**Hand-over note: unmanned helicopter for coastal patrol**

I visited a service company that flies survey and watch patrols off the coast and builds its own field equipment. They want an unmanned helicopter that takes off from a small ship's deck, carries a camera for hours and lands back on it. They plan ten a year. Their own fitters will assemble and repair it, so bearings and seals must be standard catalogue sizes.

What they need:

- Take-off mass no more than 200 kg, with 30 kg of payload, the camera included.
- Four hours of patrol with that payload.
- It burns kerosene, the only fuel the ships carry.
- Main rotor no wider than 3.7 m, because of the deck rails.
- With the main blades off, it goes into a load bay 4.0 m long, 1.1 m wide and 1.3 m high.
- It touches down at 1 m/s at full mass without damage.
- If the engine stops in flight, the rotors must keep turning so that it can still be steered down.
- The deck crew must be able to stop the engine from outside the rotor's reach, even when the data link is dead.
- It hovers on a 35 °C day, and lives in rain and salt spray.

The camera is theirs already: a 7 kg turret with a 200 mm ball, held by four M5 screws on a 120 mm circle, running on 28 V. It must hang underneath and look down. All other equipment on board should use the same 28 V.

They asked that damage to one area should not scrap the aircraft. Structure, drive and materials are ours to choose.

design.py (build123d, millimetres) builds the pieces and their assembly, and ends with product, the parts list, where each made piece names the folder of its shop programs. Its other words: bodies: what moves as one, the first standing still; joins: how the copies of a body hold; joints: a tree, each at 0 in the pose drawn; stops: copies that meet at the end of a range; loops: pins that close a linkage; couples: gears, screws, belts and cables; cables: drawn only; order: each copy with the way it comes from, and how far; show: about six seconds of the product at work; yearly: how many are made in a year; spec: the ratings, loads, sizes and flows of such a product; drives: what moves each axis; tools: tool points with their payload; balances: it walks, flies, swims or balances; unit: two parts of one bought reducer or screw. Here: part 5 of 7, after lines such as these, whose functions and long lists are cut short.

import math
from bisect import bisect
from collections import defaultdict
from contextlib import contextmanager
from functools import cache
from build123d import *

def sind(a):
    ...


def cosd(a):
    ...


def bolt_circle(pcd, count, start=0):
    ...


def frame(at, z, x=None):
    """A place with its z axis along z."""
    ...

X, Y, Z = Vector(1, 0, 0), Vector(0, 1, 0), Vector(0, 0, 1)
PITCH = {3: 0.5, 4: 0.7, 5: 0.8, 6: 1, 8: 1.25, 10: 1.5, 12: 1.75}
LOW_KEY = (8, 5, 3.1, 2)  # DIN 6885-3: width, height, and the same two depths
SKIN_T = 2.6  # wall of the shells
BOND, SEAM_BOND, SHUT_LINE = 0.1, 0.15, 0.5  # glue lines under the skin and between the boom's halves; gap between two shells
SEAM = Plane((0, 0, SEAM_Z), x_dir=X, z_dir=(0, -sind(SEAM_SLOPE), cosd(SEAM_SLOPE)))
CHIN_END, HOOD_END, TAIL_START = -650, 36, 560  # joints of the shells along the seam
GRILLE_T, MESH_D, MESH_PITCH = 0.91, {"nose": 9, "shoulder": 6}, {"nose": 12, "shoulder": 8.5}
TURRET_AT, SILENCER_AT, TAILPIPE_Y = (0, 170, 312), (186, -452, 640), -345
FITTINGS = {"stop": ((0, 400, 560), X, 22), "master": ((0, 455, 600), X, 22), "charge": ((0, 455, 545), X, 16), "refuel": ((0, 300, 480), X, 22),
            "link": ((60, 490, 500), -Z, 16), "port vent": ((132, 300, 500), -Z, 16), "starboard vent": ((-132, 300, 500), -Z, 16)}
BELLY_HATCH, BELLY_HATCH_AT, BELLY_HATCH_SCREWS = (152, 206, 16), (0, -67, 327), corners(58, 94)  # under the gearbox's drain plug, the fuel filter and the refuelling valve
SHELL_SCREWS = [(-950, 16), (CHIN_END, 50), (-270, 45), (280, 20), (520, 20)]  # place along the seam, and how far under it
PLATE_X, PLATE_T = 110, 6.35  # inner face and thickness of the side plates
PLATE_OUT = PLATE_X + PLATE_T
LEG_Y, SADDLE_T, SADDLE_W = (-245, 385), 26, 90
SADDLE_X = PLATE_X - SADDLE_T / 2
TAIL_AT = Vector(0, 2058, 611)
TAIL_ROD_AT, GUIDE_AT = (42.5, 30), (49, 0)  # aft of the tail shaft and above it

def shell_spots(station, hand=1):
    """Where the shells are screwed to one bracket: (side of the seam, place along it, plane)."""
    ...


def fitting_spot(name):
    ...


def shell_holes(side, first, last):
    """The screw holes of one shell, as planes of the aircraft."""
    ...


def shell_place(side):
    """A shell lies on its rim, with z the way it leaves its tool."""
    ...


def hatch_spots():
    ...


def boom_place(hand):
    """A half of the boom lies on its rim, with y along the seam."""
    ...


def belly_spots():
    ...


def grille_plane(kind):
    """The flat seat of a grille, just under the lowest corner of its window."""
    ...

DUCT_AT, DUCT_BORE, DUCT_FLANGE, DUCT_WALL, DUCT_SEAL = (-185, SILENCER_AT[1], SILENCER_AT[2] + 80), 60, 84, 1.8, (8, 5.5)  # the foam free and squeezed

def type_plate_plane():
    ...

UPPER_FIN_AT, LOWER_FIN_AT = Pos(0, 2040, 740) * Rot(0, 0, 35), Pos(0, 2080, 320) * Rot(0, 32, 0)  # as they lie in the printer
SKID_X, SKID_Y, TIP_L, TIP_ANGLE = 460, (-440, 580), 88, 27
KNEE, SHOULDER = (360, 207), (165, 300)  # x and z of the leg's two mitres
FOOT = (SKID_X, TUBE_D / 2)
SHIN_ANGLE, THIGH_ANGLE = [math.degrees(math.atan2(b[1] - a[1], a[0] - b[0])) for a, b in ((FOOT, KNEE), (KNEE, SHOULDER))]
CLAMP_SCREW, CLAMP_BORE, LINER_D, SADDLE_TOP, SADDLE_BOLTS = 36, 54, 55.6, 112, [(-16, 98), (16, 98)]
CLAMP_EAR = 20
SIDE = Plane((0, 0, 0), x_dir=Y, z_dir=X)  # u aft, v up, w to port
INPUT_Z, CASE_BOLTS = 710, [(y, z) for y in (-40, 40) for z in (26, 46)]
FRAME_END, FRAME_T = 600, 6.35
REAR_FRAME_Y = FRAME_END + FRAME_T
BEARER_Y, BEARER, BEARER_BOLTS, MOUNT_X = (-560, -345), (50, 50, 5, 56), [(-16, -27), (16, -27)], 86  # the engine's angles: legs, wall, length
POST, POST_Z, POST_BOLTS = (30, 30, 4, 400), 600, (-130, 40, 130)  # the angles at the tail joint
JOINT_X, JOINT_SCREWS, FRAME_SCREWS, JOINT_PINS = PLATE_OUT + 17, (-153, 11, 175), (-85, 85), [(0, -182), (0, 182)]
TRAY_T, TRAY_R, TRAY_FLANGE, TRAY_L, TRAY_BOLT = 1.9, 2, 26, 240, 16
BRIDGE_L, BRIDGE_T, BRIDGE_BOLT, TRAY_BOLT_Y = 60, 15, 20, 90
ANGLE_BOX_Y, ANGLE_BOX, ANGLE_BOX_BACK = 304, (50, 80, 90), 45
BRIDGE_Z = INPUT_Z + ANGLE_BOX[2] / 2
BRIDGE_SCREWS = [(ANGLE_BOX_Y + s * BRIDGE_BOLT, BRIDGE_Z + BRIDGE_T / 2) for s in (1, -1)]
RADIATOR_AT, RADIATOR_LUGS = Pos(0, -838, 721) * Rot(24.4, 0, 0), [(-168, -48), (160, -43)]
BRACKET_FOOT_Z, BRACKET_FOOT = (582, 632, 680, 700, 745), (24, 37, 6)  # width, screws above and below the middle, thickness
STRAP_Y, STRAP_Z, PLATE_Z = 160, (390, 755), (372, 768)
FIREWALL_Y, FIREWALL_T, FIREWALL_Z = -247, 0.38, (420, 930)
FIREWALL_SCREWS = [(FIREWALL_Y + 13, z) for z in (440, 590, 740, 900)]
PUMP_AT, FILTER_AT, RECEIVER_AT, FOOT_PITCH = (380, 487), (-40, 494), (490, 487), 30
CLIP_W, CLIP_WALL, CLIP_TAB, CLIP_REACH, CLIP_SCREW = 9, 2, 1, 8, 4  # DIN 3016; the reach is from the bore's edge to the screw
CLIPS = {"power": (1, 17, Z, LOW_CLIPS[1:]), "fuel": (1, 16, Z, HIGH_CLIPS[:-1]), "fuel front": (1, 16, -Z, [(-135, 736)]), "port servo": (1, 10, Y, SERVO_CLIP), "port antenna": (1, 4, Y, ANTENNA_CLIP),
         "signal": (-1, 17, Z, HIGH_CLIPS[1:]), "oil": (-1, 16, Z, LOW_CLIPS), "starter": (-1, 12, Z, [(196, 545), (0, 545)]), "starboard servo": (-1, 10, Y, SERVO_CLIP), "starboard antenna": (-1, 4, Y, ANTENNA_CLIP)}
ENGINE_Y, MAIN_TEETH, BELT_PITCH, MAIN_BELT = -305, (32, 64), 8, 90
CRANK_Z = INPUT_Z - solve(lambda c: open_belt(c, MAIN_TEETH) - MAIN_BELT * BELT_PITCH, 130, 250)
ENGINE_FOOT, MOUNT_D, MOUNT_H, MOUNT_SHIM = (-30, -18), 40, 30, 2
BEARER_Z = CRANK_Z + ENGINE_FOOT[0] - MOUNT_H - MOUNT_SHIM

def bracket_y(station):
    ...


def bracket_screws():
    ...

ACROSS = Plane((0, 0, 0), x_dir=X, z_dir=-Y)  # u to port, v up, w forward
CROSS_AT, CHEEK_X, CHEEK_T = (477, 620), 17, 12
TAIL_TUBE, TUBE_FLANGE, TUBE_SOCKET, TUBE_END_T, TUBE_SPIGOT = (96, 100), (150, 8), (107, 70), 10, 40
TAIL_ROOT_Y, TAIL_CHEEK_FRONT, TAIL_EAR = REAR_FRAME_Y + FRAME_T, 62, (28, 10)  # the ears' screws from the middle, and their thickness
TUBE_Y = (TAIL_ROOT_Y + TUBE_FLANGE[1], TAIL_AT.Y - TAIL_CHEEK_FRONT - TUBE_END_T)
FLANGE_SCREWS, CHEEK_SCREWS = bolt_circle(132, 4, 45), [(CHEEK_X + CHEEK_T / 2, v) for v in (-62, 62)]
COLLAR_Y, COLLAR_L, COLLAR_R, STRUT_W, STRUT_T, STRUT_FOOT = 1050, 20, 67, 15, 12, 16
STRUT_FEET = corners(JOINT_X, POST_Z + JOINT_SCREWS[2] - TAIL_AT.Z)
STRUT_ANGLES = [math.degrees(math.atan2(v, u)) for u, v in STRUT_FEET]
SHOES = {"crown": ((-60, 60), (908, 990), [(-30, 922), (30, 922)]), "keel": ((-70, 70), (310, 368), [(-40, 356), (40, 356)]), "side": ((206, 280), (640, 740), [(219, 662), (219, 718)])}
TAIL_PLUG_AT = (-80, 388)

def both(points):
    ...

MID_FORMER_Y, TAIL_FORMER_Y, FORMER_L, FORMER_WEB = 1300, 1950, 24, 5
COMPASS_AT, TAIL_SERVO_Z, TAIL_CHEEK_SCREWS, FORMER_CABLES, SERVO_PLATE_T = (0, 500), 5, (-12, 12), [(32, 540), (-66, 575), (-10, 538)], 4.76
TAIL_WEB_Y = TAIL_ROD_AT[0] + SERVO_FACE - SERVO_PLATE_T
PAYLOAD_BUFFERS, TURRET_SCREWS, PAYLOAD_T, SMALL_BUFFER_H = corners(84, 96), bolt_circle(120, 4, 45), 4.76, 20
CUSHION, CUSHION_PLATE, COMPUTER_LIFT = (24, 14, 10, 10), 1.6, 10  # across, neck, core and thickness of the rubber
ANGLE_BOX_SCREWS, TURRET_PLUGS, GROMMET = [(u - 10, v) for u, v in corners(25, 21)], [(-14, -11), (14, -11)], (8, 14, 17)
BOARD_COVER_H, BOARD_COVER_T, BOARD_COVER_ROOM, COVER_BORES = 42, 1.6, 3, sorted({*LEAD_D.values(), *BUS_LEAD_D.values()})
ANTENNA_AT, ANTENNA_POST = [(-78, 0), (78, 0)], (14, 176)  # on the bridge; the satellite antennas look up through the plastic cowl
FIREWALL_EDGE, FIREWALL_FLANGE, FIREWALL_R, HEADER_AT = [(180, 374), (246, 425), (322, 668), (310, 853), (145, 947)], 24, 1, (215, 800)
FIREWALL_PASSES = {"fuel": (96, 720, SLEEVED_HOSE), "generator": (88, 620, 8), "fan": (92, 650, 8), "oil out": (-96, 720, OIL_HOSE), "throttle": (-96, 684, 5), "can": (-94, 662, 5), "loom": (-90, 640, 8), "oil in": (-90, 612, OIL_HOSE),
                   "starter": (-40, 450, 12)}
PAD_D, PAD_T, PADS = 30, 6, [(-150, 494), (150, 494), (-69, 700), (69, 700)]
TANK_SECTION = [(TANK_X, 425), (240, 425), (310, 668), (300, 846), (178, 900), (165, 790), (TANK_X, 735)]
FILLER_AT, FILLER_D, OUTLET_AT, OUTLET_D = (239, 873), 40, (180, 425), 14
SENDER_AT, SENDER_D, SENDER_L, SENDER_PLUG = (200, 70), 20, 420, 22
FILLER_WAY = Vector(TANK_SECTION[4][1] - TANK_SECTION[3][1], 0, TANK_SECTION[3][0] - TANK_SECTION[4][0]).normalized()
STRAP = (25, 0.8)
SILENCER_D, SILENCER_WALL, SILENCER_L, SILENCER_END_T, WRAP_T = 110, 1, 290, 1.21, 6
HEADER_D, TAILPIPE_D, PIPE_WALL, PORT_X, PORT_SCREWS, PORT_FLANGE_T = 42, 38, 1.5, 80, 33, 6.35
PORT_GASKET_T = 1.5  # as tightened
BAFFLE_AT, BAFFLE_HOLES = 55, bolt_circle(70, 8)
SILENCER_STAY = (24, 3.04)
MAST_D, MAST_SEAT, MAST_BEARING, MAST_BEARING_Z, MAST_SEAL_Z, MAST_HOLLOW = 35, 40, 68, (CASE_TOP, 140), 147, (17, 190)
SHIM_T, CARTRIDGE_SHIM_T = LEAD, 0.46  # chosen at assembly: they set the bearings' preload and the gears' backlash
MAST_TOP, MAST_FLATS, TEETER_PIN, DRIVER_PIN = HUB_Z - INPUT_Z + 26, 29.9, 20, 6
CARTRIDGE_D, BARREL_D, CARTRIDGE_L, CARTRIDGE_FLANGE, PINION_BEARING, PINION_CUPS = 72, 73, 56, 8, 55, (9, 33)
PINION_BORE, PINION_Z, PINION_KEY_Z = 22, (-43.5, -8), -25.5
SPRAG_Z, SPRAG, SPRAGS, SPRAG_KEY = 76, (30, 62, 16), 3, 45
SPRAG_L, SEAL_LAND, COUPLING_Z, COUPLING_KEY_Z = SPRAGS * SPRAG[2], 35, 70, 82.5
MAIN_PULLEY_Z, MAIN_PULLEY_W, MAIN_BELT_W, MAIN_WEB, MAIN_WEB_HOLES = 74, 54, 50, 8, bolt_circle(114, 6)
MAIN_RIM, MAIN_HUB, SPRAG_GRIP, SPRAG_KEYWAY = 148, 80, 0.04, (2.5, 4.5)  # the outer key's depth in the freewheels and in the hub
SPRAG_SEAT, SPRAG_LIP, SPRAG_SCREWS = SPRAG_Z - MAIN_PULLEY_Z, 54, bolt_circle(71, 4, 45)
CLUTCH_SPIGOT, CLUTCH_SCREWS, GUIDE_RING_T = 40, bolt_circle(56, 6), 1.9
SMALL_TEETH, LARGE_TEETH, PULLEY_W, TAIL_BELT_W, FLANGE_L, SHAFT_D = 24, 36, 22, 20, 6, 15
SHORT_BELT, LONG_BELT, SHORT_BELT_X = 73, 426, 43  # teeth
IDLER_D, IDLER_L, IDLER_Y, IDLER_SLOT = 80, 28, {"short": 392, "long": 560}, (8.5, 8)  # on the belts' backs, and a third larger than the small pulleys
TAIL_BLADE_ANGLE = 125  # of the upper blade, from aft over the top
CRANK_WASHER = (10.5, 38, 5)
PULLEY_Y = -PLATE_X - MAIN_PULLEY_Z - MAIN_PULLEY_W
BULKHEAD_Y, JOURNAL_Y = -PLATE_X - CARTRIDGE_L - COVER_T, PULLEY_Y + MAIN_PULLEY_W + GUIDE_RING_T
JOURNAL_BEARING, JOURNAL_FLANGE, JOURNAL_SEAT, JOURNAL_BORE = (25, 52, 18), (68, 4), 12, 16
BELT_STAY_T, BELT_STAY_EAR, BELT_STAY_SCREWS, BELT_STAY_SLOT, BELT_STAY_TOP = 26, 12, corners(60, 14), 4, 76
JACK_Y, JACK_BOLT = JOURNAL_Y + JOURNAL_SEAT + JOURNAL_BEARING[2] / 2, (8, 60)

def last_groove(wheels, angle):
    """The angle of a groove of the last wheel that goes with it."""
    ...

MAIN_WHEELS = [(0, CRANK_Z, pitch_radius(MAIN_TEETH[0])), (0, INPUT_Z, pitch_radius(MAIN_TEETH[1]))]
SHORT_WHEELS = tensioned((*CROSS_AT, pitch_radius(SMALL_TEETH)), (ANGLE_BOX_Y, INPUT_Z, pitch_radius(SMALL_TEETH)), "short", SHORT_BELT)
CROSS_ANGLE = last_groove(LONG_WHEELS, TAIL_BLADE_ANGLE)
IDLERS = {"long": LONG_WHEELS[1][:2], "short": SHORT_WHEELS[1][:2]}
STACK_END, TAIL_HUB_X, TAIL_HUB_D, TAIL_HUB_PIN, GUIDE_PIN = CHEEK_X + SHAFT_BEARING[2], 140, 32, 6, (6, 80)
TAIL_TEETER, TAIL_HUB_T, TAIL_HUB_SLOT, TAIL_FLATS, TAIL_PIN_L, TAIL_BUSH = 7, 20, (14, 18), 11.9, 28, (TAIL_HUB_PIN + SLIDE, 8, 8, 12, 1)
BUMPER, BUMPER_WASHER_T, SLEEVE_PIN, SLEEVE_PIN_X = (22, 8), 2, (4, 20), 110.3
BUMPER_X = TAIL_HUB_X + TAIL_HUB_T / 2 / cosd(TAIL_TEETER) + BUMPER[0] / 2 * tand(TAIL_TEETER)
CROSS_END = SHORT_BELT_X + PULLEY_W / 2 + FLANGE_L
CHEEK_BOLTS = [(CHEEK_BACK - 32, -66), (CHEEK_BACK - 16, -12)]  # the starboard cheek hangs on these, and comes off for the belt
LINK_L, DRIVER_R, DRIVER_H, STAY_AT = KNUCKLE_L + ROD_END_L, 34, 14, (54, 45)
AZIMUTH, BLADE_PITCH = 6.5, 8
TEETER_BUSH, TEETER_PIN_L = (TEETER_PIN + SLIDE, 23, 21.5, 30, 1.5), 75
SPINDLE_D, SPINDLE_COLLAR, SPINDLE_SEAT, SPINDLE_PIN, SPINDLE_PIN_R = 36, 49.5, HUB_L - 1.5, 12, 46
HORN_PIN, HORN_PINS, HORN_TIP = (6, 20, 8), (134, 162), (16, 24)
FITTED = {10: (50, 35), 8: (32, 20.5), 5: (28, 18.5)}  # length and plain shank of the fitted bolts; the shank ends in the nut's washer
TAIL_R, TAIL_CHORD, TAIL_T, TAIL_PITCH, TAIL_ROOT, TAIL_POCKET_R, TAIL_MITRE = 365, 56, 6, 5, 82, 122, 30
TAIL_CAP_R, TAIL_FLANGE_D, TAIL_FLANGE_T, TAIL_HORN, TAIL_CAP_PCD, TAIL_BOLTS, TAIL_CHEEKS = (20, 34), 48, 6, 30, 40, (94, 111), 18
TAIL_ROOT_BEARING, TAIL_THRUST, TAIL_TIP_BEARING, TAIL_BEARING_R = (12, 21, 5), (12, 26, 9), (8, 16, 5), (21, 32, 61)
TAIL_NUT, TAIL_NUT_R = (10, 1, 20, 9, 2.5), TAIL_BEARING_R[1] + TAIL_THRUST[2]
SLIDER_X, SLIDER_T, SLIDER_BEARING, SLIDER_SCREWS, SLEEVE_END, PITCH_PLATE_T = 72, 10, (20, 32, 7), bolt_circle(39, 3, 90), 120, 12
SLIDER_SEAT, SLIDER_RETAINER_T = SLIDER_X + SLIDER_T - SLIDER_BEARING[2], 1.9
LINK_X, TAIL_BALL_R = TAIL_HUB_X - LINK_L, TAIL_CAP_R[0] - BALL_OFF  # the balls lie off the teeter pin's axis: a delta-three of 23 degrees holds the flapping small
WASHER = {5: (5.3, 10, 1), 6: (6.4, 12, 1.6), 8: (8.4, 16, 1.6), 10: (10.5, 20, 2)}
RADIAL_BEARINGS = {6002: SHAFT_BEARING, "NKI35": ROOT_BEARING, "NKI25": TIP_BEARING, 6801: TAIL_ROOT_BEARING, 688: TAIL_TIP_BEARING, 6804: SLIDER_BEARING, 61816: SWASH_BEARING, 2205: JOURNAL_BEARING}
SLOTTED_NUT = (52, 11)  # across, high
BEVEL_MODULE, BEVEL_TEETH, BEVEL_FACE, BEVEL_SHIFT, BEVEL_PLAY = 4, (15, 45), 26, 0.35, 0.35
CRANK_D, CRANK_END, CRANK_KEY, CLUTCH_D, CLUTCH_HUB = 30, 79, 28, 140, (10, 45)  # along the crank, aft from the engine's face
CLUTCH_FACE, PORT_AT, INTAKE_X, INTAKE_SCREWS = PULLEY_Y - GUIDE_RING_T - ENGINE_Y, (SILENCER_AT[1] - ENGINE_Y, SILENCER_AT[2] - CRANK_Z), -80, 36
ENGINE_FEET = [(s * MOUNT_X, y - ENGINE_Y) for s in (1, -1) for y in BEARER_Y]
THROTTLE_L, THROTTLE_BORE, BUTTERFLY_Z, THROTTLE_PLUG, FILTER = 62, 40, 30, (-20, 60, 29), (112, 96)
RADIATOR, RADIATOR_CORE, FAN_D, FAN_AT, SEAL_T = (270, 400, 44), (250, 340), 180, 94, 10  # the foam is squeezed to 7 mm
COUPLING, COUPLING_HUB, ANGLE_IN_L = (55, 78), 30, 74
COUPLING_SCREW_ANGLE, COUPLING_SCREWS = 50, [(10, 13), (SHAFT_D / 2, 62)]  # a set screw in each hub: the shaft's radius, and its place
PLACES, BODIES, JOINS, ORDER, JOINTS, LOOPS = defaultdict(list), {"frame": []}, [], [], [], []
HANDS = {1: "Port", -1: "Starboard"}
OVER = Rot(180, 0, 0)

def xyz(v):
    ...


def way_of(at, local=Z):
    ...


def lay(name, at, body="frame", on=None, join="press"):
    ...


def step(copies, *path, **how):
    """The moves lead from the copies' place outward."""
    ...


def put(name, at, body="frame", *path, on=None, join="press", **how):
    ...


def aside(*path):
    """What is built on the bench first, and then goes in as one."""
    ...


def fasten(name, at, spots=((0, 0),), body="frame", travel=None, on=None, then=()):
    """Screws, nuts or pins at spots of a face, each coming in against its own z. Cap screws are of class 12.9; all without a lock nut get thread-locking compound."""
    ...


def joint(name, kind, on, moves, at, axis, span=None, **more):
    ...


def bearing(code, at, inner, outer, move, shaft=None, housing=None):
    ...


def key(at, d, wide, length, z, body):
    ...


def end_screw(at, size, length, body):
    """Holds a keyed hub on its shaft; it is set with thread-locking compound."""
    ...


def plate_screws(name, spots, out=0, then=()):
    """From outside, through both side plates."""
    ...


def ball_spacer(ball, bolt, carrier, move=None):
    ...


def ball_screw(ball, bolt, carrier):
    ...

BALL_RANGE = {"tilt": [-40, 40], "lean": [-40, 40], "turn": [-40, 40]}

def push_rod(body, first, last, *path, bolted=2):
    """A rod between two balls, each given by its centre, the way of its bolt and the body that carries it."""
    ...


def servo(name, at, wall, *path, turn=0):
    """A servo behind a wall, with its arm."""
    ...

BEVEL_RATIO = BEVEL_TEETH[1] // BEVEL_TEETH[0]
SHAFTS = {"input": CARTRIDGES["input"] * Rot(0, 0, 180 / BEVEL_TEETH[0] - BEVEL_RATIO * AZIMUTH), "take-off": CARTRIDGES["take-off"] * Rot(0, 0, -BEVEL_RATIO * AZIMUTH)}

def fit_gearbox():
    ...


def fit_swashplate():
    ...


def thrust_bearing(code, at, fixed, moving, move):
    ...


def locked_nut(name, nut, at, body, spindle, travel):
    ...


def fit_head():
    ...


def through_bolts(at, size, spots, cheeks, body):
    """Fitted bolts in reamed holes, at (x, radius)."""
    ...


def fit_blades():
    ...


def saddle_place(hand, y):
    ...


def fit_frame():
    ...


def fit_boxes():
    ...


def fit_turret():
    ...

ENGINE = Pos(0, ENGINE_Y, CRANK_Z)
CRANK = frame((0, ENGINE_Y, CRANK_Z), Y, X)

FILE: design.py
SPRAG_TURN = last_groove(MAIN_WHEELS, 0) - 90 - 180 / BEVEL_TEETH[0] + BEVEL_RATIO * AZIMUTH  # from the freewheels' inner keyway to their outer one
STAY_FOOT = (MOUNT_X, TAILPIPE_Y - ENGINE_Y)
INTAKE = ENGINE * frame((INTAKE_X, *PORT_AT), -X, -Y)


def fit_belt_stay():
    journal_at, stay_at = CRANK * Pos(0, 0, JOURNAL_Y - ENGINE_Y), frame((0, BULKHEAD_Y, CRANK_Z), Y, -X)
    seat, (size, length) = journal_at * Pos(0, 0, JOURNAL_SEAT), JACK_BOLT
    put("Guide ring", journal_at * Pos(0, 0, -GUIDE_RING_T), "clutch drum", Y * 20)
    journal = put("Pulley journal", journal_at, "clutch drum", Y * 20)
    fasten("Cap screw M5x75", journal_at * Pos(0, 0, JOURNAL_FLANGE[1]), CLUTCH_SCREWS, "clutch drum", 112, then=[Z * -300])
    bearing(2205, seat, "clutch drum", "frame", Y * 26, journal)
    put(f"Circlip {JOURNAL_BEARING[0]}", seat * Pos(0, 0, JOURNAL_BEARING[2]), "clutch drum", Y * 10, on=journal, join="snap")
    with aside(Y * 32):
        put("Belt stay", stay_at)
        put(f"Thin nut M{size}", Pos(0, JACK_Y, CRANK_Z + BELT_STAY_TOP), "frame", Z * 10)
        fasten(f"Hex bolt M{size}x{length}", Pos(0, JACK_Y, INPUT_Z - BARREL_D / 2 - 0.66 * size), travel=24)
    fasten("Washer M6", stay_at * Pos(0, 0, BELT_STAY_EAR), BELT_STAY_SCREWS, travel=20)
    fasten("Cap screw M6x20", stay_at * Pos(0, 0, BELT_STAY_EAR + WASHER[6][2]), BELT_STAY_SCREWS)

def fit_engine():
    sprags = SHAFTS["input"] * Pos(0, 0, SPRAG_Z)
    put("Low key", sprags * frame((SPRAG[0] / 2 - LOW_KEY[2], 0, SPRAG_L / 2), X, Z), "input", way_of(sprags, X) * 12)
    with aside(Y * -60):
        hub = sprags * Rot(0, 0, SPRAG_TURN)
        pulley = put("Main pulley", hub * Pos(0, 0, -SPRAG_SEAT), "main pulley")
        for z in range(0, SPRAG_L, SPRAG[2]):
            step([lay("Sprag inner ring", sprags * Pos(0, 0, z), "input", "Input shaft-1"), lay("Sprag clutch", hub * Pos(0, 0, z), "main pulley", pulley)], Y * -56)
        put(f"Key 8x{SPRAG_KEY}", hub * frame((SPRAG[1] / 2 - SPRAG_KEYWAY[0], 0, SPRAG_L / 2), X, Z), "main pulley", Y * -56, on=pulley, join="glue")
        put("Freewheel ring", hub * Pos(0, 0, SPRAG_L), "main pulley", Y * -20)
        fasten("Button screw M4x10", hub * Pos(0, 0, SPRAG_L + GUIDE_RING_T), SPRAG_SCREWS, "main pulley", travel=24)
    joint("freewheel", "hinge", "input", "main pulley", sprags.position, Y, holds_by=["Sprag inner ring-1", "Sprag clutch-1"])  # locked under power; the rotors overrun a stopped engine
    put(f"Circlip {SPRAG[0]}", sprags * Pos(0, 0, SPRAG_L), "input", Y * -10, on="Input shaft-1", join="snap")
    feet = [(u, ENGINE_Y + v) for u, v in ENGINE_FEET]
    fasten("Mount shim", Pos(0, 0, BEARER_Z), feet, travel=10)
    fasten("Engine mount", Pos(0, 0, BEARER_Z + MOUNT_SHIM), feet, travel=10)
    fasten("Cap screw M8x16", Pos(0, 0, BEARER_Z - BEARER[2]) * OVER, [(u, -v) for u, v in feet])
    with aside(Z * 32, Y * -66, Z * 330):
        step([lay("Engine", ENGINE), lay("Crankshaft", CRANK, "crank")])
        key(CRANK, CRANK_D, 8, 25, CRANK_KEY, "crank")
        step([lay("Clutch hub", CRANK, "crank"), lay("Clutch", CRANK, "clutch drum")], Y * 74)
        put("Crank washer", CRANK * Pos(0, 0, CRANK_END), "crank", Y * 10)
        fasten("Cap screw M10x25", CRANK * Pos(0, 0, CRANK_END + CRANK_WASHER[2]), body="crank")
        with aside(Y * 90):
            put("Centre firewall", Pos(0, FIREWALL_Y, 0))
            for x, z, bore in FIREWALL_PASSES.values():
                put(f"Fire grommet {bore}", frame((x, FIREWALL_Y, z), Y), "frame", Y * 8)
    fasten("Cap screw M8x20", ENGINE * Pos(0, 0, ENGINE_FOOT[1]), [foot for foot in ENGINE_FEET if foot != STAY_FOOT])
    for name, z in (("Guide ring", 0), ("Engine pulley", GUIDE_RING_T)):
        put(name, CRANK * Pos(0, 0, CLUTCH_FACE + z), "clutch drum", Y * 72)
    put("Main belt", Pos(0, PULLEY_Y + MAIN_PULLEY_W / 2, 0) * ACROSS.location, in_place="wound")  # all three belts are endless, and are slipped on while slack
    fit_belt_stay()
    joint("crank", "hinge", "frame", "crank", CRANK.position, Y)
    joint("clutch", "hinge", "crank", "clutch drum", CRANK.position, Y, holds_by=["Clutch hub-1", "Clutch-1"])  # grips above 2500 rpm; at idle the shoes are off the drum
    step([lay("Throttle body", INTAKE), lay("Butterfly", INTAKE * Pos(0, 0, BUTTERFLY_Z), "butterfly")], X * -20)
    fasten("Cap screw M6x20", INTAKE * Pos(0, 0, 8), [(s * INTAKE_SCREWS, 0) for s in HANDS])
    put("Air filter", INTAKE * Pos(0, 0, THROTTLE_L - 12), "frame", X * -16, on="Throttle body-1", join="clamp")
    joint("throttle", "hinge", "frame", "butterfly", (INTAKE * Pos(0, 0, BUTTERFLY_Z)).position, Z, [0, 80])
    put("Radiator", RADIATOR_AT, "frame", way_of(RADIATOR_AT) * 90)
    plate_screws("Button screw M6x16", [tuple((RADIATOR_AT * Pos(0, *lug)).position)[1:] for lug in RADIATOR_LUGS])
    port, drum = frame((PORT_X + PORT_GASKET_T, *SILENCER_AT[1:]), X, Y), frame(SILENCER_AT, Y, X)
    put("Exhaust gasket", port * Pos(0, 0, -PORT_GASKET_T), "frame", X * 10)
    with aside(X * 30):
        shell = put("Silencer shell", drum)
        put("Baffle", drum * Pos(0, 0, BAFFLE_AT), "frame", Y * 100, on=shell, join="weld")
        for at in (drum, drum * OVER):
            put("Silencer end", at * Pos(0, 0, SILENCER_L / 2), "frame", way_of(at) * 10, on=shell, join="weld")
        header = put("Header pipe", port * Pos(0, 0, PORT_FLANGE_T), "frame", X * -34, on=shell, join="weld")
        put("Exhaust flange", port, "frame", X * -10, on=header, join="weld")
        pipe_copy = put("Tailpipe", Pos(SILENCER_AT[0], TAILPIPE_Y, SILENCER_AT[2] - 25) * OVER, "frame", Z * -36, on=shell, join="weld")
        put("Silencer stay", ENGINE * Pos(*STAY_FOOT, ENGINE_FOOT[1]), "frame", X * -20, on=pipe_copy, join="weld")
    fasten("Hex bolt M8x20", port * Pos(0, 0, PORT_FLANGE_T), [(s * PORT_SCREWS, 0) for s in HANDS])
    fasten("Cap screw M8x25", ENGINE * Pos(*STAY_FOOT, ENGINE_FOOT[1] + SILENCER_STAY[1]))
    put("Exhaust wrap", drum, in_place="wound")


def flanged_pulley(name, at, body, out, closed=True):
    """Flange, key, pulley and flange on a shaft along z of its place; they come from +z or -z."""
    move, flange = way_of(at) * out, "Large flange" if name == "Large pulley" else "Pulley flange"
    flanges = [at * Pos(0, 0, -PULLEY_W / 2) * OVER, at * Pos(0, 0, PULLEY_W / 2)][::1 if out > 0 else -1]
    put(flange, flanges[0], body, move)
    key(at, SHAFT_D, 5, 20, 0, body)
    put(name, at * Pos(0, 0, -PULLEY_W / 2), body, move)
    if closed:
        put(flange, flanges[1], body, move)


def athwart(y, z, angle=0, x=0):
    return SIDE.location * Pos(y, z, x) * Rot(0, 0, angle)


ANTENNAS = Pos(0, ANGLE_BOX_Y, BRIDGE_Z + BRIDGE_T + ANTENNA_POST[1])


def fit_angle_gearbox():
    shaft, bridge = SHAFTS["take-off"], Pos(0, ANGLE_BOX_Y, BRIDGE_Z)
    inward = shaft * Pos(0, 0, ANGLE_BOX_Y - PLATE_X) * OVER
    output = athwart(ANGLE_BOX_Y, INPUT_Z, last_groove(SHORT_WHEELS, CROSS_ANGLE))
    key(shaft, 20, 6, 16, COUPLING_KEY_Z, "take-off")
    put("Coupling", shaft * Pos(0, 0, COUPLING_Z), "take-off", Y * 32)
    with aside(Y * 32, Z * 140):
        step([lay("Angle gearbox", Pos(0, ANGLE_BOX_Y, INPUT_Z)), lay("Angle input", inward, "take-off"), lay("Angle output", output, "angle output")])
        key(inward, SHAFT_D, 5, 20, ANGLE_IN_L - 11, "take-off")
        flanged_pulley("Small pulley", output * Pos(0, 0, SHORT_BELT_X), "angle output", 38)
        end_screw(output * Pos(0, 0, CROSS_END), 6, 12, "angle output")
    with aside(Z * 50):
        put("Gearbox bridge", bridge)
        fasten("Antenna post", bridge * Pos(0, 0, BRIDGE_T), ANTENNA_AT, travel=10)
        fasten("Cap screw M6x25", bridge * OVER, ANTENNA_AT)
        fasten("Satellite antenna", ANTENNAS, ANTENNA_AT, travel=14)
    fasten("Cap screw M6x25", bridge * Pos(0, 0, BRIDGE_T), ANGLE_BOX_SCREWS)
    plate_screws("Button screw M6x16", BRIDGE_SCREWS)
    for r, z in COUPLING_SCREWS:
        fasten("Set screw M6x16", shaft * Rot(0, 0, COUPLING_SCREW_ANGLE) * frame((r + 16, 0, COUPLING_Z + z), X), body="take-off", travel=24)
    joint("angle output", "hinge", "frame", "angle output", output.position, -X)


def fit_idler(kind):
    (y, z), body = IDLERS[kind], f"{kind} idler"
    x, outer = (0, CHEEK_X + CHEEK_T) if kind == "long" else (SHORT_BELT_X, SHORT_BELT_X + IDLER_L / 2)
    step([lay("Idler sleeve", athwart(y, z, 0, x - IDLER_L / 2)), lay("Idler roller", athwart(y, z, 0, x - IDLER_L / 2 + 2), body)], Z * 46)
    if kind == "long":
        for u in (-CHEEK_X, IDLER_L / 2):
            put("Idler spacer", athwart(y, z, 0, u), "frame", Z * 32)
    fasten("Cap screw M8x70" if kind == "long" else "Cap screw M8x50", athwart(y, z, 0, outer))
    fasten("Lock nut M8", athwart(y, z, 0, -outer if kind == "long" else CHEEK_X) * OVER, travel=14)
    fasten("Cap screw M5x30", Pos(0, y, z + 4 + 30), [(s * (CHEEK_X + CHEEK_T / 2), 0) for s in (HANDS if kind == "long" else [1])])
    joint(body, "hinge", "frame", body, (x, y, z), X)


TAIL = athwart(TAIL_AT.Y, TAIL_AT.Z, TAIL_BLADE_ANGLE)
CROSS = athwart(*CROSS_AT, CROSS_ANGLE)
TAIL_JOINT, TUBE = Pos(0, TAIL_ROOT_Y, 0), frame((0, 0, TAIL_AT.Z), Y, X)
TAIL_SERVO = frame(TAIL_AT + (0, TAIL_WEB_Y + SERVO_PLATE_T, TAIL_SERVO_Z), -Y, -Z)
SLIDER_BALL = (TAIL_AT + (SLIDER_X + SLIDER_T / 2, *TAIL_ROD_AT), Y, "tail slider")
COMPASS = frame((COMPASS_AT[0], MID_FORMER_Y + FORMER_WEB, COMPASS_AT[1]), Y, X)


def fit_tail_tube():
    root, collar_at = TUBE * Pos(0, 0, TAIL_ROOT_Y), Pos(0, COLLAR_Y, TAIL_AT.Z)
    with aside(Y * 20):
        flange = put("Tube flange", root)
        tube = put("Tail tube", TUBE * Pos(0, 0, TUBE_Y[0]), "frame", Y * 70, on=flange, join="glue")
        put("Tube collar", collar_at * ACROSS.location, "frame", Y * 960, on=tube, join="glue")
        put("Tube end", TUBE * Pos(0, 0, TUBE_Y[1]), "frame", Y * 50, on=tube, join="glue")
    for spot in FLANGE_SCREWS:
        fasten("Cap screw M6x25", root * Pos(0, 0, TUBE_FLANGE[1]), [spot], then=[way_of(root, Vector(*spot)) * 4])
    fasten("Lock nut M6", root * Pos(0, 0, -FRAME_T) * OVER, FLANGE_SCREWS, travel=14)
    for (u, v), a in zip(STRUT_FEET, STRUT_ANGLES):
        out, side = [Vector(cosd(b), 0, sind(b)) for b in (a, a + 90)]
        knee, eye = Vector(u, TAIL_ROOT_Y + STRUT_FOOT, TAIL_AT.Z + v), collar_at.position + out * COLLAR_R
        put("Tail strut", frame(knee, side, eye - knee), "frame", out * 30)
        fasten("Cap screw M6x25", frame(eye + side * STRUT_T / 2, side))


def fit_cross_shaft():
    body = "cross shaft"
    with aside(Y * -20):
        put("Cross shaft", CROSS, body)
        flanged_pulley("Large pulley", CROSS, body, -48)
        with aside(X * 48):
            cheek = put("Port cheek", athwart(*CROSS_AT, 0, CHEEK_X))
            bearing(6002, CROSS * Pos(0, 0, CHEEK_X), body, "frame", X * -12, None, cheek)
        flanged_pulley("Small pulley", CROSS * Pos(0, 0, SHORT_BELT_X), body, 38)
        end_screw(CROSS * Pos(0, 0, CROSS_END), 6, 10, body)
    fasten("Cap screw M6x30", TUBE * Pos(0, 0, TUBE_Y[0]), CHEEK_SCREWS)
    joint(body, "hinge", "frame", body, CROSS.position, -X)


def tail_cheek_screws(hand):
    fasten("Cap screw M5x20", TUBE * Pos(hand * (CHEEK_X + CHEEK_T / 2), 0, TAIL_AT.Y - TAIL_CHEEK_FRONT + TAIL_EAR[1]), [(0, s * TAIL_EAR[0]) for s in HANDS])


def fit_tail_housing():
    body = "tail shaft"
    with aside(Y * 20, X * 60):
        put("Tail shaft", TAIL, body)
        seat = bearing(6002, TAIL * Pos(0, 0, CHEEK_X), body, "frame", X * -56)[1]
        flanged_pulley("Small pulley", TAIL, body, -48, closed=False)
        cheek = put("Port tail cheek", athwart(TAIL_AT.Y, TAIL_AT.Z, 0, CHEEK_X), "frame", X * 142, on=seat)
        put(f"Dowel {GUIDE_PIN[0]}x{GUIDE_PIN[1]}", athwart(TAIL_AT.Y + GUIDE_AT[0], TAIL_AT.Z + GUIDE_AT[1], 0, CHEEK_X), "frame", X * 16, on=cheek)
    tail_cheek_screws(1)
    joint(body, "hinge", "frame", body, TAIL_AT, -X)


def fit_long_belt():
    """It is drawn through the tube and slipped on from starboard, where both shafts are still open."""
    put("Long belt", SIDE.location, in_place="wound")
    put("Pulley flange", TAIL * Pos(0, 0, -PULLEY_W / 2) * OVER, "tail shaft", X * -16, Z * 80)
    fasten("Cheek spacer", athwart(*CROSS_AT, 0, CHEEK_X) * OVER, [(u, -v) for u, v in CHEEK_BOLTS], travel=56)
    for name, at, body, away in (("Starboard cheek", CROSS, "cross shaft", Y * -60), ("Starboard tail cheek", TAIL, "tail shaft", Y * 20 + Z * 80)):
        with aside(X * -11, away):
            cheek = put(name, athwart(at.position.Y, at.position.Z, 0, -CHEEK_X))
            bearing(6002, at * Pos(0, 0, -STACK_END), body, "frame", X * 12, None, cheek)
        end_screw(at * Pos(0, 0, -STACK_END) * OVER, 6, 12, body)
    fasten("Cap screw M6x65", athwart(*CROSS_AT, 0, CHEEK_X + CHEEK_T), CHEEK_BOLTS)
    fasten("Lock nut M6", athwart(*CROSS_AT, 0, -CHEEK_X - CHEEK_T) * OVER, [(u, -v) for u, v in CHEEK_BOLTS], travel=12)
    tail_cheek_screws(-1)
    fit_idler("long")


def fit_tail_servo():
    back = TAIL_AT.Y + TAIL_WEB_Y + SERVO_PLATE_T
    with aside(Z * 80):
        put("Tail servo plate", Pos(0, back, TAIL_AT.Z) * ACROSS.location)
        ball = servo("tail servo", TAIL_SERVO, SERVO_PLATE_T, Y * 50, turn=180)
        push_rod("tail rod", ball, SLIDER_BALL, Z * 30, bolted=1)
    fasten("Cap screw M5x16", TUBE * Pos(0, 0, back), [(s * (CHEEK_X + CHEEK_T / 2), v) for s in HANDS for v in TAIL_CHEEK_SCREWS])
    joint("tail servo", "hinge", "frame", "tail servo", TAIL_SERVO.position, Y, [-17, 17])
    joint("tail slider", "slide", "frame", "tail slider", TAIL_AT, X, [-8, 8])


def fit_tail_rotor():
    hub_at = TAIL * frame((0, 0, TAIL_HUB_X), X, -Y)
    arms, chord, end = [hub_at, hub_at * Rot(0, 180, 0)], way_of(hub_at, X), TAIL * Pos(0, 0, BUMPER_X + BUMPER[1])
    with aside(X * 95):
        sleeve_copy = put("Slider sleeve", TAIL, "tail sleeve")
        with aside(X * 50):
            ring, face = put("Slider ring", athwart(TAIL_AT.Y, TAIL_AT.Z, 0, SLIDER_X), "tail slider"), athwart(TAIL_AT.Y, TAIL_AT.Z, 0, SLIDER_X + SLIDER_T)
            bearing(6804, TAIL * Pos(0, 0, SLIDER_SEAT), "tail sleeve", "tail slider", X * 10, sleeve_copy, ring)
            put("Slider retainer", face, "tail slider", X * 10)
            fasten("Button screw M3x8", face * Pos(0, 0, SLIDER_RETAINER_T), SLIDER_SCREWS, "tail slider")
        put("Pitch plate", TAIL, "tail sleeve", X * 40, on=sleeve_copy)
    ball_spacer(*SLIDER_BALL, Z * 20)
    ball_screw(*SLIDER_BALL)
    put("Dowel {}x{}".format(*SLEEVE_PIN), TAIL * frame((0, SLEEVE_PIN[1] / 2, SLEEVE_PIN_X), -Y), "tail shaft", chord * 24, on="Tail shaft-1")
    joint("tail sleeve", "hinge", "tail slider", "tail sleeve", TAIL_AT, -X)
    LOOPS.append({"type": "slot", "between": ["tail sleeve", "tail shaft"], "at": xyz((TAIL * Pos(0, SHAFT_D / 2 + 1, SLEEVE_PIN_X)).position), "axis": xyz(chord), "along": xyz(X)})
    with aside(X * 40):
        hub = put("Tail hub", hub_at, "tail hub")
        for s in (1, -1):
            put("Tail bush", hub_at * frame((s * TAIL_HUB_SLOT[0] / 2, 0, 0), X * -s), "tail hub", chord * (-9 * s), X * 20, on=hub)
        for k, arm in enumerate(arms, 1):
            body, out, at = f"tail grip {k}", way_of(arm), arm * Rot(0, 0, TAIL_PITCH)
            with aside(out * 50):
                cap = put("Tail cap", arm, body)
                bearing(6801, arm * Pos(0, 0, TAIL_BEARING_R[0]), "tail hub", body, out * -10, hub, cap)
            thrust_bearing(81101, arm * Pos(0, 0, TAIL_BEARING_R[1]), "tail hub", body, out * 38)
            locked_nut("Tail spindle nut", TAIL_NUT, arm * Pos(0, 0, TAIL_NUT_R), "tail hub", hub, 28)
            with aside(out * 38):
                bearing(688, arm * Pos(0, 0, TAIL_BEARING_R[2]), "tail hub", body, out * -38, None, put("Tail grip", at, body))
            fasten("Cap screw M4x16", at * Pos(0, 0, TAIL_CAP_R[1] + TAIL_FLANGE_T), bolt_circle(TAIL_CAP_PCD, 4, 45), body)
            with aside(out * 50):
                spar = put("Tail blade", at, body)
                put("Tail pocket", at * Pos(0, 0, TAIL_POCKET_R), body, way_of(at, -X) * 20, on=spar, join="glue")
            through_bolts(at, 5, [(0, r) for r in TAIL_BOLTS], TAIL_CHEEKS, body)
            joint(f"tail pitch {k}", "hinge", "tail hub", body, hub_at.position, out, [-24, 24])
    put(f"Dowel {TAIL_HUB_PIN}x{TAIL_PIN_L}", hub_at * frame((-TAIL_PIN_L / 2, 0, 0), X), "tail shaft", chord * 32, on="Tail shaft-1")
    joint("tail teeter", "hinge", "tail shaft", "tail hub", hub_at.position, chord, [-TAIL_TEETER, TAIL_TEETER], holds_by="load")  # the spinning blades hold it square
    fasten("Set screw M6x30", TAIL * Pos(0, 0, TAIL_HUB_X + TAIL_HUB_PIN / 2 + 30), body="tail shaft", travel=20)
    with aside(X * 24):
        washer = put("Bumper washer", end, "tail shaft")
        put("Tail bumper", TAIL * Pos(0, 0, BUMPER_X), "tail shaft", X * -10, on=washer, join="glue")
    fasten("Lock nut M6", end * Pos(0, 0, BUMPER_WASHER_T), body="tail shaft", travel=14)
    for k, arm in enumerate(arms, 1):
        ball, out, body = (arm * Pos(TAIL_HORN, 0, TAIL_BALL_R)).position, way_of(arm), f"tail link {k}"
        ends = [(ball - X * LINK_L, out, "tail sleeve"), (ball, -out, f"tail grip {k}")]
        for each in ends:
            ball_spacer(*each)
        with aside(way_of(arm, X) * 24):
            link_copy = put("Tail link", frame(ends[0][0], out, X), body)
            for centre, _, carrier in ends:
                at = frame(centre, out) * Rot(90, 0, 0)
                step([lay("Link socket", at, body, link_copy), lay("Link ball", at, carrier)], out * 10)
        for each in ends:
            ball_screw(*each)
        joint(body, "ball", "tail sleeve", body, ends[0][0], X, BALL_RANGE)
        LOOPS.append({"type": "ball", "between": [body, f"tail grip {k}"], "at": xyz(ball), "axis": xyz(out)})


def fit_tail():
    with aside(Y * 260):
        with aside():
            frame_copy = put("Rear frame", TAIL_JOINT * ACROSS.location)
            fasten("Clinch nut M6", TAIL_JOINT * frame((0, 0, POST_Z), Y, Z), [(JOINT_SCREWS[1], s * JOINT_X) for s in HANDS], travel=6, on=frame_copy)
            fasten("Dowel 8x20", Pos(0, REAR_FRAME_Y + FRAME_T, POST_Z) * ACROSS.location, JOINT_PINS, on=frame_copy)
            face = Pos(0, REAR_FRAME_Y, 0) * ACROSS.location
            put("Tail socket", face * Pos(*TAIL_PLUG_AT), "frame", Y * -26)
            put("Panel nut M16", face * Pos(*TAIL_PLUG_AT, -FRAME_T) * OVER, "frame", Y * 20)
            fit_tail_tube()
            fit_cross_shaft()
            shoes = {}
            for name, spots in (("Crown", SHOES["crown"][2]), ("Keel", SHOES["keel"][2]), *zip(HANDS.values(), both(SHOES["side"][2]))):
                with aside(Y * 12):
                    shoes[name] = put(f"{name} shoe", TAIL_JOINT)
                    fasten("Insert M5x8", TAIL_JOINT * ACROSS.location, spots, on=shoes[name])
                fasten("Cap screw M5x16", face, spots)
        with aside(Y * 710):
            formers = [put("Mid former", Pos(0, MID_FORMER_Y, 0))]
            put("Compass", COMPASS, "frame", Y * 40)
            fasten("Button screw M4x12", COMPASS * Pos(0, 0, -FORMER_WEB) * OVER, [(s * 15, 0) for s in HANDS])
        with aside(Y * 60):
            formers += [put("Tail former", Pos(0, TAIL_FORMER_Y, 0))]
            for spot in hatch_spots():
                fasten("Hatch insert", spot.offset(-SKIN_T - BOND).location, travel=10, on=formers[1])
        fit_tail_housing()
        fit_long_belt()
        fit_tail_servo()
        root = put("Starboard boom", boom_place(-1), "frame", X * -280, on=formers[:1] + [shoes[k] for k in ("Crown", "Keel", "Starboard")], join="glue")
        halves = [put("Starboard tail", boom_place(-1), "frame", X * -280, on=formers, join="glue")]
        halves += [put("Port boom", boom_place(1), "frame", X * 280, on=[root] + halves + formers + [shoes[k] for k in ("Crown", "Keel", "Port")], join="glue")]
        put("Upper fin", UPPER_FIN_AT, "frame", Z * 40, on=halves, join="glue")
        put("Lower fin", LOWER_FIN_AT, "frame", Z * -40, on=halves, join="glue")
        put("Tail hatch", Pos(TAIL_AT), "frame", X * -20)
        for spot in hatch_spots():
            fasten("Sunk screw M4x10", spot.location)
        fit_tail_rotor()
    for hand in HANDS:
        fasten("Cap screw M6x30", Pos(hand * JOINT_X, FRAME_END - POST[2], POST_Z) * ACROSS.location, [(0, v) for v in JOINT_SCREWS], then=[X * hand * 45, Y * -30 + Z * 22, Y * -100, X * hand * 200])
    put("Short belt", SIDE.offset(SHORT_BELT_X).location, in_place="wound")
    fit_idler("short")


def flipped(plane, hand):
    """The place of a mirrored piece."""
    return frame(*[Vector(hand * v.X, v.Y, v.Z) * s for v, s in ((plane.origin, 1), (plane.z_dir, 1), (plane.x_dir, hand))])


PUMP, RECEIVER, OIL_PUMP = athwart(*PUMP_AT, 0, PLATE_OUT), athwart(*RECEIVER_AT, 0, PLATE_OUT), frame((-PLATE_OUT, *PUMP_AT), -X, -Y)
FUEL_FILTER, REFUEL_VALVE = frame((PLATE_X, *FILTER_AT), -X, -Y), athwart(*FILTER_AT, 0, -PLATE_X)
SENDERS = {hand: Pos(hand * SENDER_AT[0], hand * SENDER_AT[1], TANK_SECTION[0][1]) * OVER for hand in HANDS}
HEADER_TANK_AT = Pos(HEADER_AT[0], FIREWALL_Y, HEADER_AT[1])
FILLERS = {hand: frame((hand * FILLER_AT[0], 0, FILLER_AT[1]), Vector(hand * FILLER_WAY.X, 0, FILLER_WAY.Z), Y) for hand in HANDS}


def clip_places(row):
    hand, _, way, spots = CLIPS[row]
    return [frame((hand * PLATE_X, *spot), X * -hand, way) for spot in spots]


def fit_clips():
    """They are closed round the harness before the tanks cover their screws."""
    for row, (_, bore, *_) in CLIPS.items():
        places = clip_places(row)
        step([lay(f"P-clip {bore}", at) for at in places], way_of(places[0]) * 10)
        for at in places:
            fasten(f"Button screw M{CLIP_SCREW}x16", at * Pos(0, 0, -PLATE_T) * OVER)
            fasten(f"Lock nut M{CLIP_SCREW}", at * Pos(0, 0, CLIP_TAB), travel=12)


def fit_tanks():
    for hand, side in HANDS.items():
        wall, tank_at = Pos(0, FIREWALL_Y, 0), Rot(0, 0, 90 - 90 * hand)
        with aside(X * hand * 30):
            put(f"{side} firewall", wall)
            if hand > 0:
                put("Header tank", HEADER_TANK_AT, "frame", Y * -10)
                fasten("Button screw M5x8", wall * frame((HEADER_AT[0], FIREWALL_T, HEADER_AT[1]), Y, X), [(s * 20, 0) for s in HANDS])
        fasten("Button screw M5x16", frame((hand * (PLATE_OUT + FIREWALL_T), 0, 0), X * hand, Y), [(y, hand * z) for y, z in FIREWALL_SCREWS])
        fasten("Lock nut M5", frame((hand * (PLATE_X - FIREWALL_T), 0, 0), X * -hand, Y), [(y, -hand * z) for y, z in FIREWALL_SCREWS], travel=12)
        plate = f"Side plate-{1 if hand > 0 else 2}"
        for y, z in PADS:
            put("Tank pad", frame((hand * PLATE_OUT, y, z), X * -hand), "frame", X * hand * 10, on=plate, join="glue")
        with aside(X * hand * 60):
            tank = put("Tank", tank_at)
            put("Filler", FILLERS[hand], "frame", way_of(tank_at, FILLER_WAY) * 14, on=tank, join="snap")
            put("Tank outlet", tank_at * Pos(OUTLET_AT[0], 0, OUTLET_AT[1]) * OVER, "frame", Z * -12, on=tank, join="snap")
            put("Level sender", SENDERS[hand], "frame", Z * (-SENDER_L - 4), on=tank, join="snap")
        for s in HANDS:
            put("Tank strap", tank_at * Pos(0, s * STRAP_Y, 0) * ACROSS.location, on=tank, join="clamp", in_place="wound")
        for z, way in zip(STRAP_Z, (-Z, Z)):
            fasten("Button screw M5x6", frame((hand * (PLATE_X - STRAP[1]), 0, 0), X * -hand, Y), [(s * STRAP_Y, -hand * z) for s in HANDS], then=[way * 100])
    put("Firewall seal", wall, on=["Centre firewall-1", "Port firewall-1", "Starboard firewall-1"], join="clamp", in_place="wound")
    put("Keel seal", wall, "frame", Z * -14, on="Centre firewall-1", join="clamp")
    for name, at in (("Fuel pump", PUMP), ("Fuel filter", FUEL_FILTER), ("Refuel valve", REFUEL_VALVE), ("Oil pump", OIL_PUMP), ("Stop receiver", RECEIVER)):
        put(name, at, "frame", way_of(at) * 12)
        fasten("Cap screw M5x8", at * Pos(0, 0, 3), [(s * FOOT_PITCH, 0) for s in HANDS])


def fit_shells():
    for k, z in enumerate(BRACKET_FOOT_Z):
        for hand, side in HANDS.items():
            with aside(X * hand * 20):
                bracket = put(f"{side} bracket {k + 1}", Pos(hand * PLATE_OUT, bracket_y(k), z))
                for _, _, spot in shell_spots(k, hand):
                    fasten("Insert M5x8", spot.offset(-SKIN_T).location, on=bracket)
    for spot in bracket_screws():
        plate_screws("Cap screw M5x12", [spot], BRACKET_FOOT[2], [Y * -60, Z * -360] * (spot[0] == bracket_y(1)))
    down = -SEAM.z_dir
    put("Chin", shell_place(-1), "frame", down * 260)
    with aside(down * 460):
        belly = put("Belly", shell_place(-1))
        put("Type plate", type_plate_plane().location, "frame", X * -10, on=belly, join="glue")
        with aside(Z * 30):
            ledge = put("Hatch frame", Pos(*BELLY_HATCH_AT), on=belly, join="glue")
            for spot in belly_spots():
                fasten("Hatch insert", spot.offset(-SKIN_T - BOND).location, travel=10, on=ledge)
        put("Belly hatch", Pos(*BELLY_HATCH_AT), "frame", down * 20)
        for spot in belly_spots():
            fasten("Sunk screw M4x10", spot.location)
        for kind, name in zip(FITTINGS, ("Stop switch", "Master switch", "Charge socket", "Refuel coupling", "Link antenna", "Vent outlet", "Vent outlet")):
            spot = fitting_spot(kind)
            put(name, spot.location, "frame", spot.z_dir * 52)
            put(f"Panel nut M{FITTINGS[kind][2]}", spot.offset(-SKIN_T - 0.15).location * OVER, "frame", spot.z_dir * -50)
    for spot in shell_holes(-1, -1300, TAIL_START):
        fasten("Button screw M5x10", spot.location)

def fit_hood():
    with aside(SEAM.z_dir * 20, SEAM.y_dir * -330, Z * 400):
        hood = put("Hood", shell_place(1))
        nose, shoulder = grille_plane("nose"), grille_plane("shoulder")
        rims = [put(f"Nose rim {end}", nose.location, "frame", nose.z_dir * -40, on=hood, join="glue") for end in ("front", "rear")]
        put("Radiator seal", nose.location * Pos(0, 0, -14 - SEAL_T), "frame", nose.z_dir * -40, on=rims, join="glue")
        put("Nose grille", nose.location, "frame", SEAM.z_dir * 40, on=rims, join="glue")
        for hand, side in HANDS.items():
            at = flipped(shoulder, hand)
            rim = put(f"{side} shoulder rim", at, "frame", way_of(at) * -30, on=hood, join="glue")
            put("Shoulder grille", at if hand > 0 else at * Pos(0, 0, GRILLE_T) * Rot(0, 180, 0), "frame", SEAM.z_dir * 40, on=rim, join="glue")
        duct = put("Intake duct", Pos(*DUCT_AT), "frame", Z * -60, on=rim, join="glue")
        put("Duct seal", Pos(*DUCT_AT) * OVER, "frame", Z * -10, on=duct, join="glue")
    put("Cowl", shell_place(1), "frame", SEAM.z_dir * 30, Y * 330)
    for spot in shell_holes(1, -1300, TAIL_START):
        fasten("Button screw M5x10", spot.location)


def fit_landing_gear():
    def along(start, heading, inside):
        return frame(start, heading.cross(inside), heading)

    with aside(Z * -60):
        crosses = [put("Cross tube", along((-SHOULDER[0], y, SHOULDER[1]), X, -Z), "frame", *[Y * 60] * k) for k, y in enumerate(LEG_Y)]
        for hand in HANDS:
            shins = []
            for y, cross in zip(LEG_Y, crosses):
                for name, (x, z), a in (("Upper leg", KNEE, THIGH_ANGLE), ("Lower leg", FOOT, SHIN_ANGLE)):
                    heading = Vector(-hand * cosd(a), 0, sind(a))
                    cross = put(name, along((hand * x, y, z), heading, Vector(-hand * sind(a), 0, -cosd(a))), "frame", heading * -20, on=cross, join="weld")
                shins += [cross]
            skid = put("Skid", along((hand * SKID_X, SKID_Y[hand > 0], FOOT[1]), Y * -hand, Z), "frame", Vector(hand * cosd(SHIN_ANGLE), 0, -sind(SHIN_ANGLE)) * 30, on=shins, join="weld")
            for s, y in zip((-1, 1), SKID_Y):
                heading = Vector(0, s * cosd(TIP_ANGLE), sind(TIP_ANGLE))
                at = along((hand * SKID_X, y, FOOT[1]), heading, Vector(0, -s * sind(TIP_ANGLE), cosd(TIP_ANGLE)))
                tip = put("Skid tip", at, "frame", heading * 20, on=skid, join="weld")
                put("Skid cap", frame((at * Pos(TIP_L, 0, 0)).position, heading), "frame", heading * 10, on=tip, join="weld")
        liners = []
        for hand in HANDS:
            for y, cross in zip(LEG_Y, crosses):
                put("Gear liner", saddle_place(hand, y) * Rot(0, 0, 180), "frame", Z * 40, on=cross, join="glue")
                liners += [put("Gear liner", saddle_place(hand, y), "frame", Z * -40, on=cross, join="glue")]
    for liner, (hand, y) in zip(liners, [(hand, y) for hand in HANDS for y in LEG_Y]):
        put("Saddle cap", saddle_place(hand, y), "frame", Z * -36, on=liner, join="clamp")
        fasten("Cap screw M8x35", Pos(hand * SADDLE_X, y, SHOULDER[1] - CLAMP_EAR) * OVER, [(0, s * CLAMP_SCREW) for s in HANDS])


with aside():
    fit_gearbox()
    fit_swashplate()
    fit_head()
for fit in (fit_frame, fit_engine, fit_angle_gearbox, fit_clips, fit_tanks, fit_turret, fit_tail, fit_boxes, fit_shells, fit_landing_gear, fit_hood, fit_blades):
    fit()


# ---------------------------------------------------------------- what is made and what is bought
AL, AL_STRONG, AL_SHEET, AL_EXTRUDED, STEEL, STAINLESS = "aluminium 6061-T6", "aluminium 7075-T6", "aluminium 5052-H32", "aluminium 6063-T6", "alloy steel 42CrMo4", "stainless steel 304"
PEARL, BLADE_FINISH, BLACK = "#e4e2dc paint", "#1d1a12 paint", "black paint"
MADE = {
    ("ASA", PEARL): ["Hood", "Cowl", "Chin", "Belly", "Port boom", "Starboard boom", "Starboard tail"],
    ("PA12", PEARL): ["Upper fin", "Lower fin", "Tail hatch", "Belly hatch", "Blade tip"],
    ("PA12", BLADE_FINISH): ["Blade cuff", "Root pocket", "Blade pocket", "Tail pocket"],
    ("PA12", BLACK): ["Nose rim front", "Nose rim rear", "Port shoulder rim", "Starboard shoulder rim", "Intake duct"],
    ("PA12", "light grey plastic"): ["Type plate", "Crown shoe", "Keel shoe", "Port shoe", "Starboard shoe", "Mid former", "Tail former", "Hatch frame", "Power cover", "Bus cover",
                                     *[f"{side} bracket {k + 1}" for side in HANDS.values() for k in range(len(SHELL_SCREWS))]],
    (AL_SHEET, BLACK): ["Nose grille", "Shoulder grille"],
    (AL_SHEET, "aluminium"): ["Fore tray", "Aft tray", "Bulkhead"],
    (AL, PEARL): ["Skid", "Skid tip", "Skid cap", "Lower leg", "Upper leg", "Cross tube"],
    (AL, "aluminium"): ["Saddle", "Saddle cap", "Side plate", "Cross member", "Engine bearer", "Port post", "Starboard post", "Front frame", "Rear frame", "Payload plate", "Gear case", "Mast housing", "Cup retainer", "Cartridge",
                        "Seal cover", "Guide ring", "Freewheel ring", "Pulley flange", "Port cheek", "Starboard cheek", "Port tail cheek", "Starboard tail cheek", "Inner retainer", "Outer retainer", "Slider retainer", "Servo bracket", "Stay post", "Stop sleeve",
                        "Gearbox bridge", "Antenna post", "Large flange", "Tube flange", "Tube collar", "Tube end", "Tail strut", "Tail servo plate", "Sump", "Belt stay"],
    (AL_STRONG, "aluminium"): ["Main pulley", "Engine pulley", "Small pulley", "Large pulley", "Guide sleeve", "Fixed ring", "Turning ring", "Servo arm", "Scissor arm", "Driver collar", "Hub", "Grip cap", "Grip", "Horn",
                               "Tail cap", "Tail grip", "Slider ring", "Pitch plate", "Tail link"],
    (AL_EXTRUDED, BLADE_FINISH): ["Blade spar"],
    (AL, BLADE_FINISH): ["Tail blade"],
    (STEEL, "steel"): ["Mast", "Input shaft", "Takeoff shaft", "Cross shaft", "Tail shaft", "Spindle", "Blade strap", "Tail hub", "Crank washer", "Pulley journal", "Spindle nut", "Tail spindle nut"],  # from bar that is quenched and tempered to 30 HRC
    ("stainless steel 303", "stainless steel"): ["Knuckle", "Pitch rod"],
    (STAINLESS, "stainless steel"): ["Port firewall", "Starboard firewall", "Centre firewall", "Silencer shell", "Silencer end", "Baffle", "Header pipe", "Tailpipe", "Exhaust flange", "Silencer stay", "Cartridge shim"],
    ("phosphor bronze", "bronze"): ["Slider sleeve"],
    ("HDPE", "white plastic"): ["Tank"],
    ("rubber NBR", "black rubber"): ["Teeter stop", "Tail bumper"],
    ("FR4", "green plastic"): ["Power board", "Bus board"],
}
STANDARDS = {"Cap screw": "ISO4762", "Button screw": "ISO7380", "Sunk screw": "ISO10642", "Hex bolt": "ISO4017", "Set screw": "ISO4026", "Threaded rod": "ROD", "Lock nut": "ISO10511", "Thin nut": "ISO4035", "Clinch nut": "CLINCH", "Standoff": "STANDOFF",
             "Washer": "ISO7089", "Insert": "INSERT", "Dowel": "ISO2338", "O-ring": "ORING", "Inner ring": "BEARING", "Outer ring": "BEARING"}


def thread(male, d, start, way, length, pitch=None):
    return {"male": male, "d": d, "pitch": pitch or PITCH[d], "from": xyz(Vector(start)), "to": xyz(Vector(start) + way * length)}


def taps(d, spots, z, way, length):
    return [thread(False, d, (*spot, z), way, length) for spot in spots]


def unit(name, grams, finish="steel", threads=None, **more):
    return {"bought": name, "grams": grams, "finish": finish, **({"threads": threads} if threads else {}), **more}


ENGINE_NAME = "two-stroke twin piston motor 625 cm3, 41 kW at 6300 rpm, heavy fuel, injected, liquid-cooled, with starter and solenoid, control unit on CAN and 28 V 1400 W generator"
SERVO_NAME, ANGLE_NAME = "brushless servo actuator 28 V 3 A, 12 N m, peak 20 N m, travel 170 degrees, CAN, self-holding", "right-angle gearbox 1:1, 40 N m, 4000 rpm, shafts 15"
THROTTLE_NAME, TURRET_NAME = "throttle body 40 with servo motor 28 V 0.5 A, 5 N m", "camera turret 200, day and infrared, pan and tilt motors, 28 V 80 W"
BEVEL_NAME, ROD_END_NAME = "bevel gear set module 4, 15 : 45, case-hardened", "female rod end M6, {}-hand, bore 6, 6.8 kN"
CLUTCH_NAME, SPRAG_NAME = "centrifugal clutch 140, 90 N m, bore 30, keyed, drum on its own bearing", "sprag freewheel CSK30PP, 30 x 62 x 16, keyways in both rings, 138 N m"
ROD_END_HANDS = {"Rod": "right", "Left rod": "left"}
LINK_BEARING_NAME = "spherical plain bearing GE6-PW, 6 x 16 x 9, PTFE lined"
BELT = {"material": "rubber HNBR", "flexible": True}
BOUGHT = {
    "Engine": unit(ENGINE_NAME, 31600, "cast aluminium", [thread(False, size, (x, PORT_AT[0] + s * apart, PORT_AT[1]), X * -math.copysign(1, x), 16) for size, x, apart in ((8, PORT_X, PORT_SCREWS), (6, INTAKE_X, INTAKE_SCREWS)) for s in HANDS]),
    "Crankshaft": unit(ENGINE_NAME, 680, threads=taps(10, [(0, 0)], CRANK_END, -Z, 24)),
    "Clutch": unit(CLUTCH_NAME, 1400, threads=taps(5, CLUTCH_SCREWS, CLUTCH_FACE, -Z, 16)),
    "Clutch hub": unit(CLUTCH_NAME, 1600),
    "Throttle body": unit(THROTTLE_NAME, 520, "cast aluminium"),
    "Butterfly": unit(THROTTLE_NAME, 30, "brass"),
    "Air filter": unit("closed air filter 112 x 96, inlet 60, neck 50, with its clip and water valve", 380, "dark grey plastic"),
    "Radiator": unit("radiator 270 x 400 with an oil cooler row, on a full shroud with two brushless fans 180, 28 V 250 W each", 5000, BLACK, [thread(False, 6, (s * PLATE_X, *lug), X * -s, 14) for lug in RADIATOR_LUGS for s in HANDS]),
    "Header tank": unit("coolant header tank 0.4 l with cap 1.1 bar", 220, "white plastic", [thread(False, 5, (s * 20, 0, 0), -Y, 10) for s in HANDS]),
    "Exhaust gasket": unit(f"exhaust port gasket, mica on a stainless steel core, {PORT_GASKET_T} thick, 900 C", 13, "grey"),
    "Exhaust wrap": unit("exhaust wrap, basalt fibre tape 50 x 2, three layers, 800 C", 450, "grey cloth", material="basalt fibre cloth"),
    "Hatch insert": {"bought": "INSERT M4x6"},
    "Pinion shim": unit(f"shim ring DIN 988 {PINION_BORE} x 30 x {SHIM_T}, spring steel", 1.3),
    "Mast shim": unit(f"bearing shim 58 x {MAST_BEARING - 0.2:g} x {SHIM_T}, spring steel", 3.8),
    "Mast nut": unit("self-locking slotted bearing nut GUK M{} x 1.5, {} x {}".format(MAST_D, *SLOTTED_NUT), 78, "zinc steel", [thread(False, MAST_D, (0, 0, 0), Z, SLOTTED_NUT[1], 1.5)]),
    **{f"Fitted bolt M{d}x{long}": unit(f"close-tolerance socket bolt M{d} x {long}, class 12.9, plain shank {shank}", grams, "blackened steel", [thread(True, d, (0, 0, -shank), -Z, long - shank)])
       for (d, (long, shank)), grams in zip(FITTED.items(), (43, 17, 6))},
    **{f"Dowel {d}x{long}": unit(f"hardened dowel pin ISO 8734 A, {d} x {long}", grams, "ground steel", material="bearing steel 100Cr6")
       for d, long, grams in ((SPINDLE_PIN, 60, 53), (TEETER_PIN, TEETER_PIN_L, 184), (TAIL_HUB_PIN, TAIL_PIN_L, 6.2), (*HORN_PIN[:2], 4.4))},
    "Grease nipple": unit("grease nipple DIN 71412 A, M6 x 1", 3, "zinc steel", [thread(True, 6, (0, 0, 0), -Z, 5.5)]),
    **{f"{ring} ring {code}": unit("needle roller bearing {}/20, {} x {} x {}".format(code, *RADIAL_BEARINGS[code]), grams, "ground steel")
       for code, masses in (("NKI35", (45, 77)), ("NKI25", (27, 53))) for ring, grams in zip(("Inner", "Outer"), masses)},
    "Payload buffer": unit("fail-safe rubber mount 24, lower half with a steel core tapped M6", 28, "black", taps(6, [(0, 0)], 0, Z, 7.5) + taps(6, [(0, 0)], SMALL_BUFFER_H + TRAY_T + CUSHION[3], -Z, CUSHION[3] - 1)),
    "Payload cushion": unit("fail-safe rubber mount 24, upper half with its steel plate, 650 N", 10, "black"),
    "Computer buffer": unit("rubber buffer 12 x 10 M4, stud and tapped hole, 20 N/mm", 3, "black", [*taps(4, [(0, 0)], 0, Z, 4.5), thread(True, 4, (0, 0, COMPUTER_LIFT), Z, 10)]),
    "Engine mount": unit("interlocked fail-safe rubber mount 40 x 30 M8, 1500 N/mm, 4 kN in push and pull", 110, "black", taps(8, [(0, 0)], 0, Z, 11) + taps(8, [(0, 0)], MOUNT_H, -Z, 11)),
    "Mount shim": unit("shim pack 8.4 x 40 x 2, steel leaves of 0.2", 19),
    **{f"Fire grommet {bore}": unit(f"silicone firewall grommet {bore}, for a hole of {bore + 3}", 1, "red rubber", material="silicone rubber") for *_, bore in FIREWALL_PASSES.values()},
    **{name: unit(f"clip-on fire seal, silicone sponge on a steel carrier, cut to {long}", grams, "red rubber", material="silicone rubber") for name, long, grams in (("Firewall seal", 1950, 130), ("Keel seal", 168, 12))},
    **{f"Cover grommet {bore}": unit(f"sealing cable grommet {bore}, for a hole of {bore + 4}", 0.5, "black rubber", material="rubber NBR") for bore in COVER_BORES},
    **{f"P-clip {bore}": unit(f"cushioned P-clip DIN 3016, {bore} x {CLIP_W}, stainless steel with a CR liner, for M{CLIP_SCREW}", round(1.5 + 0.2 * bore, 1), "black") for _, bore, *_ in CLIPS.values()},
    "Grommet": unit("cable grommet 8, for a hole of 14", 1, "black rubber", material="rubber NBR"),
    "Radiator seal": unit(f"stock EPDM foam sheet, {SEAL_T} thick, cut to shape", 77, "black rubber", material="foam"),
    "Duct seal": unit(f"stock EPDM foam sheet, {DUCT_SEAL[0]} thick, cut to shape", 2, "black rubber", material="foam"),
    "Filler": unit("push-in filler neck 40 with sealed cap and vent tail 10, NBR sealed", 60, "black plastic"),
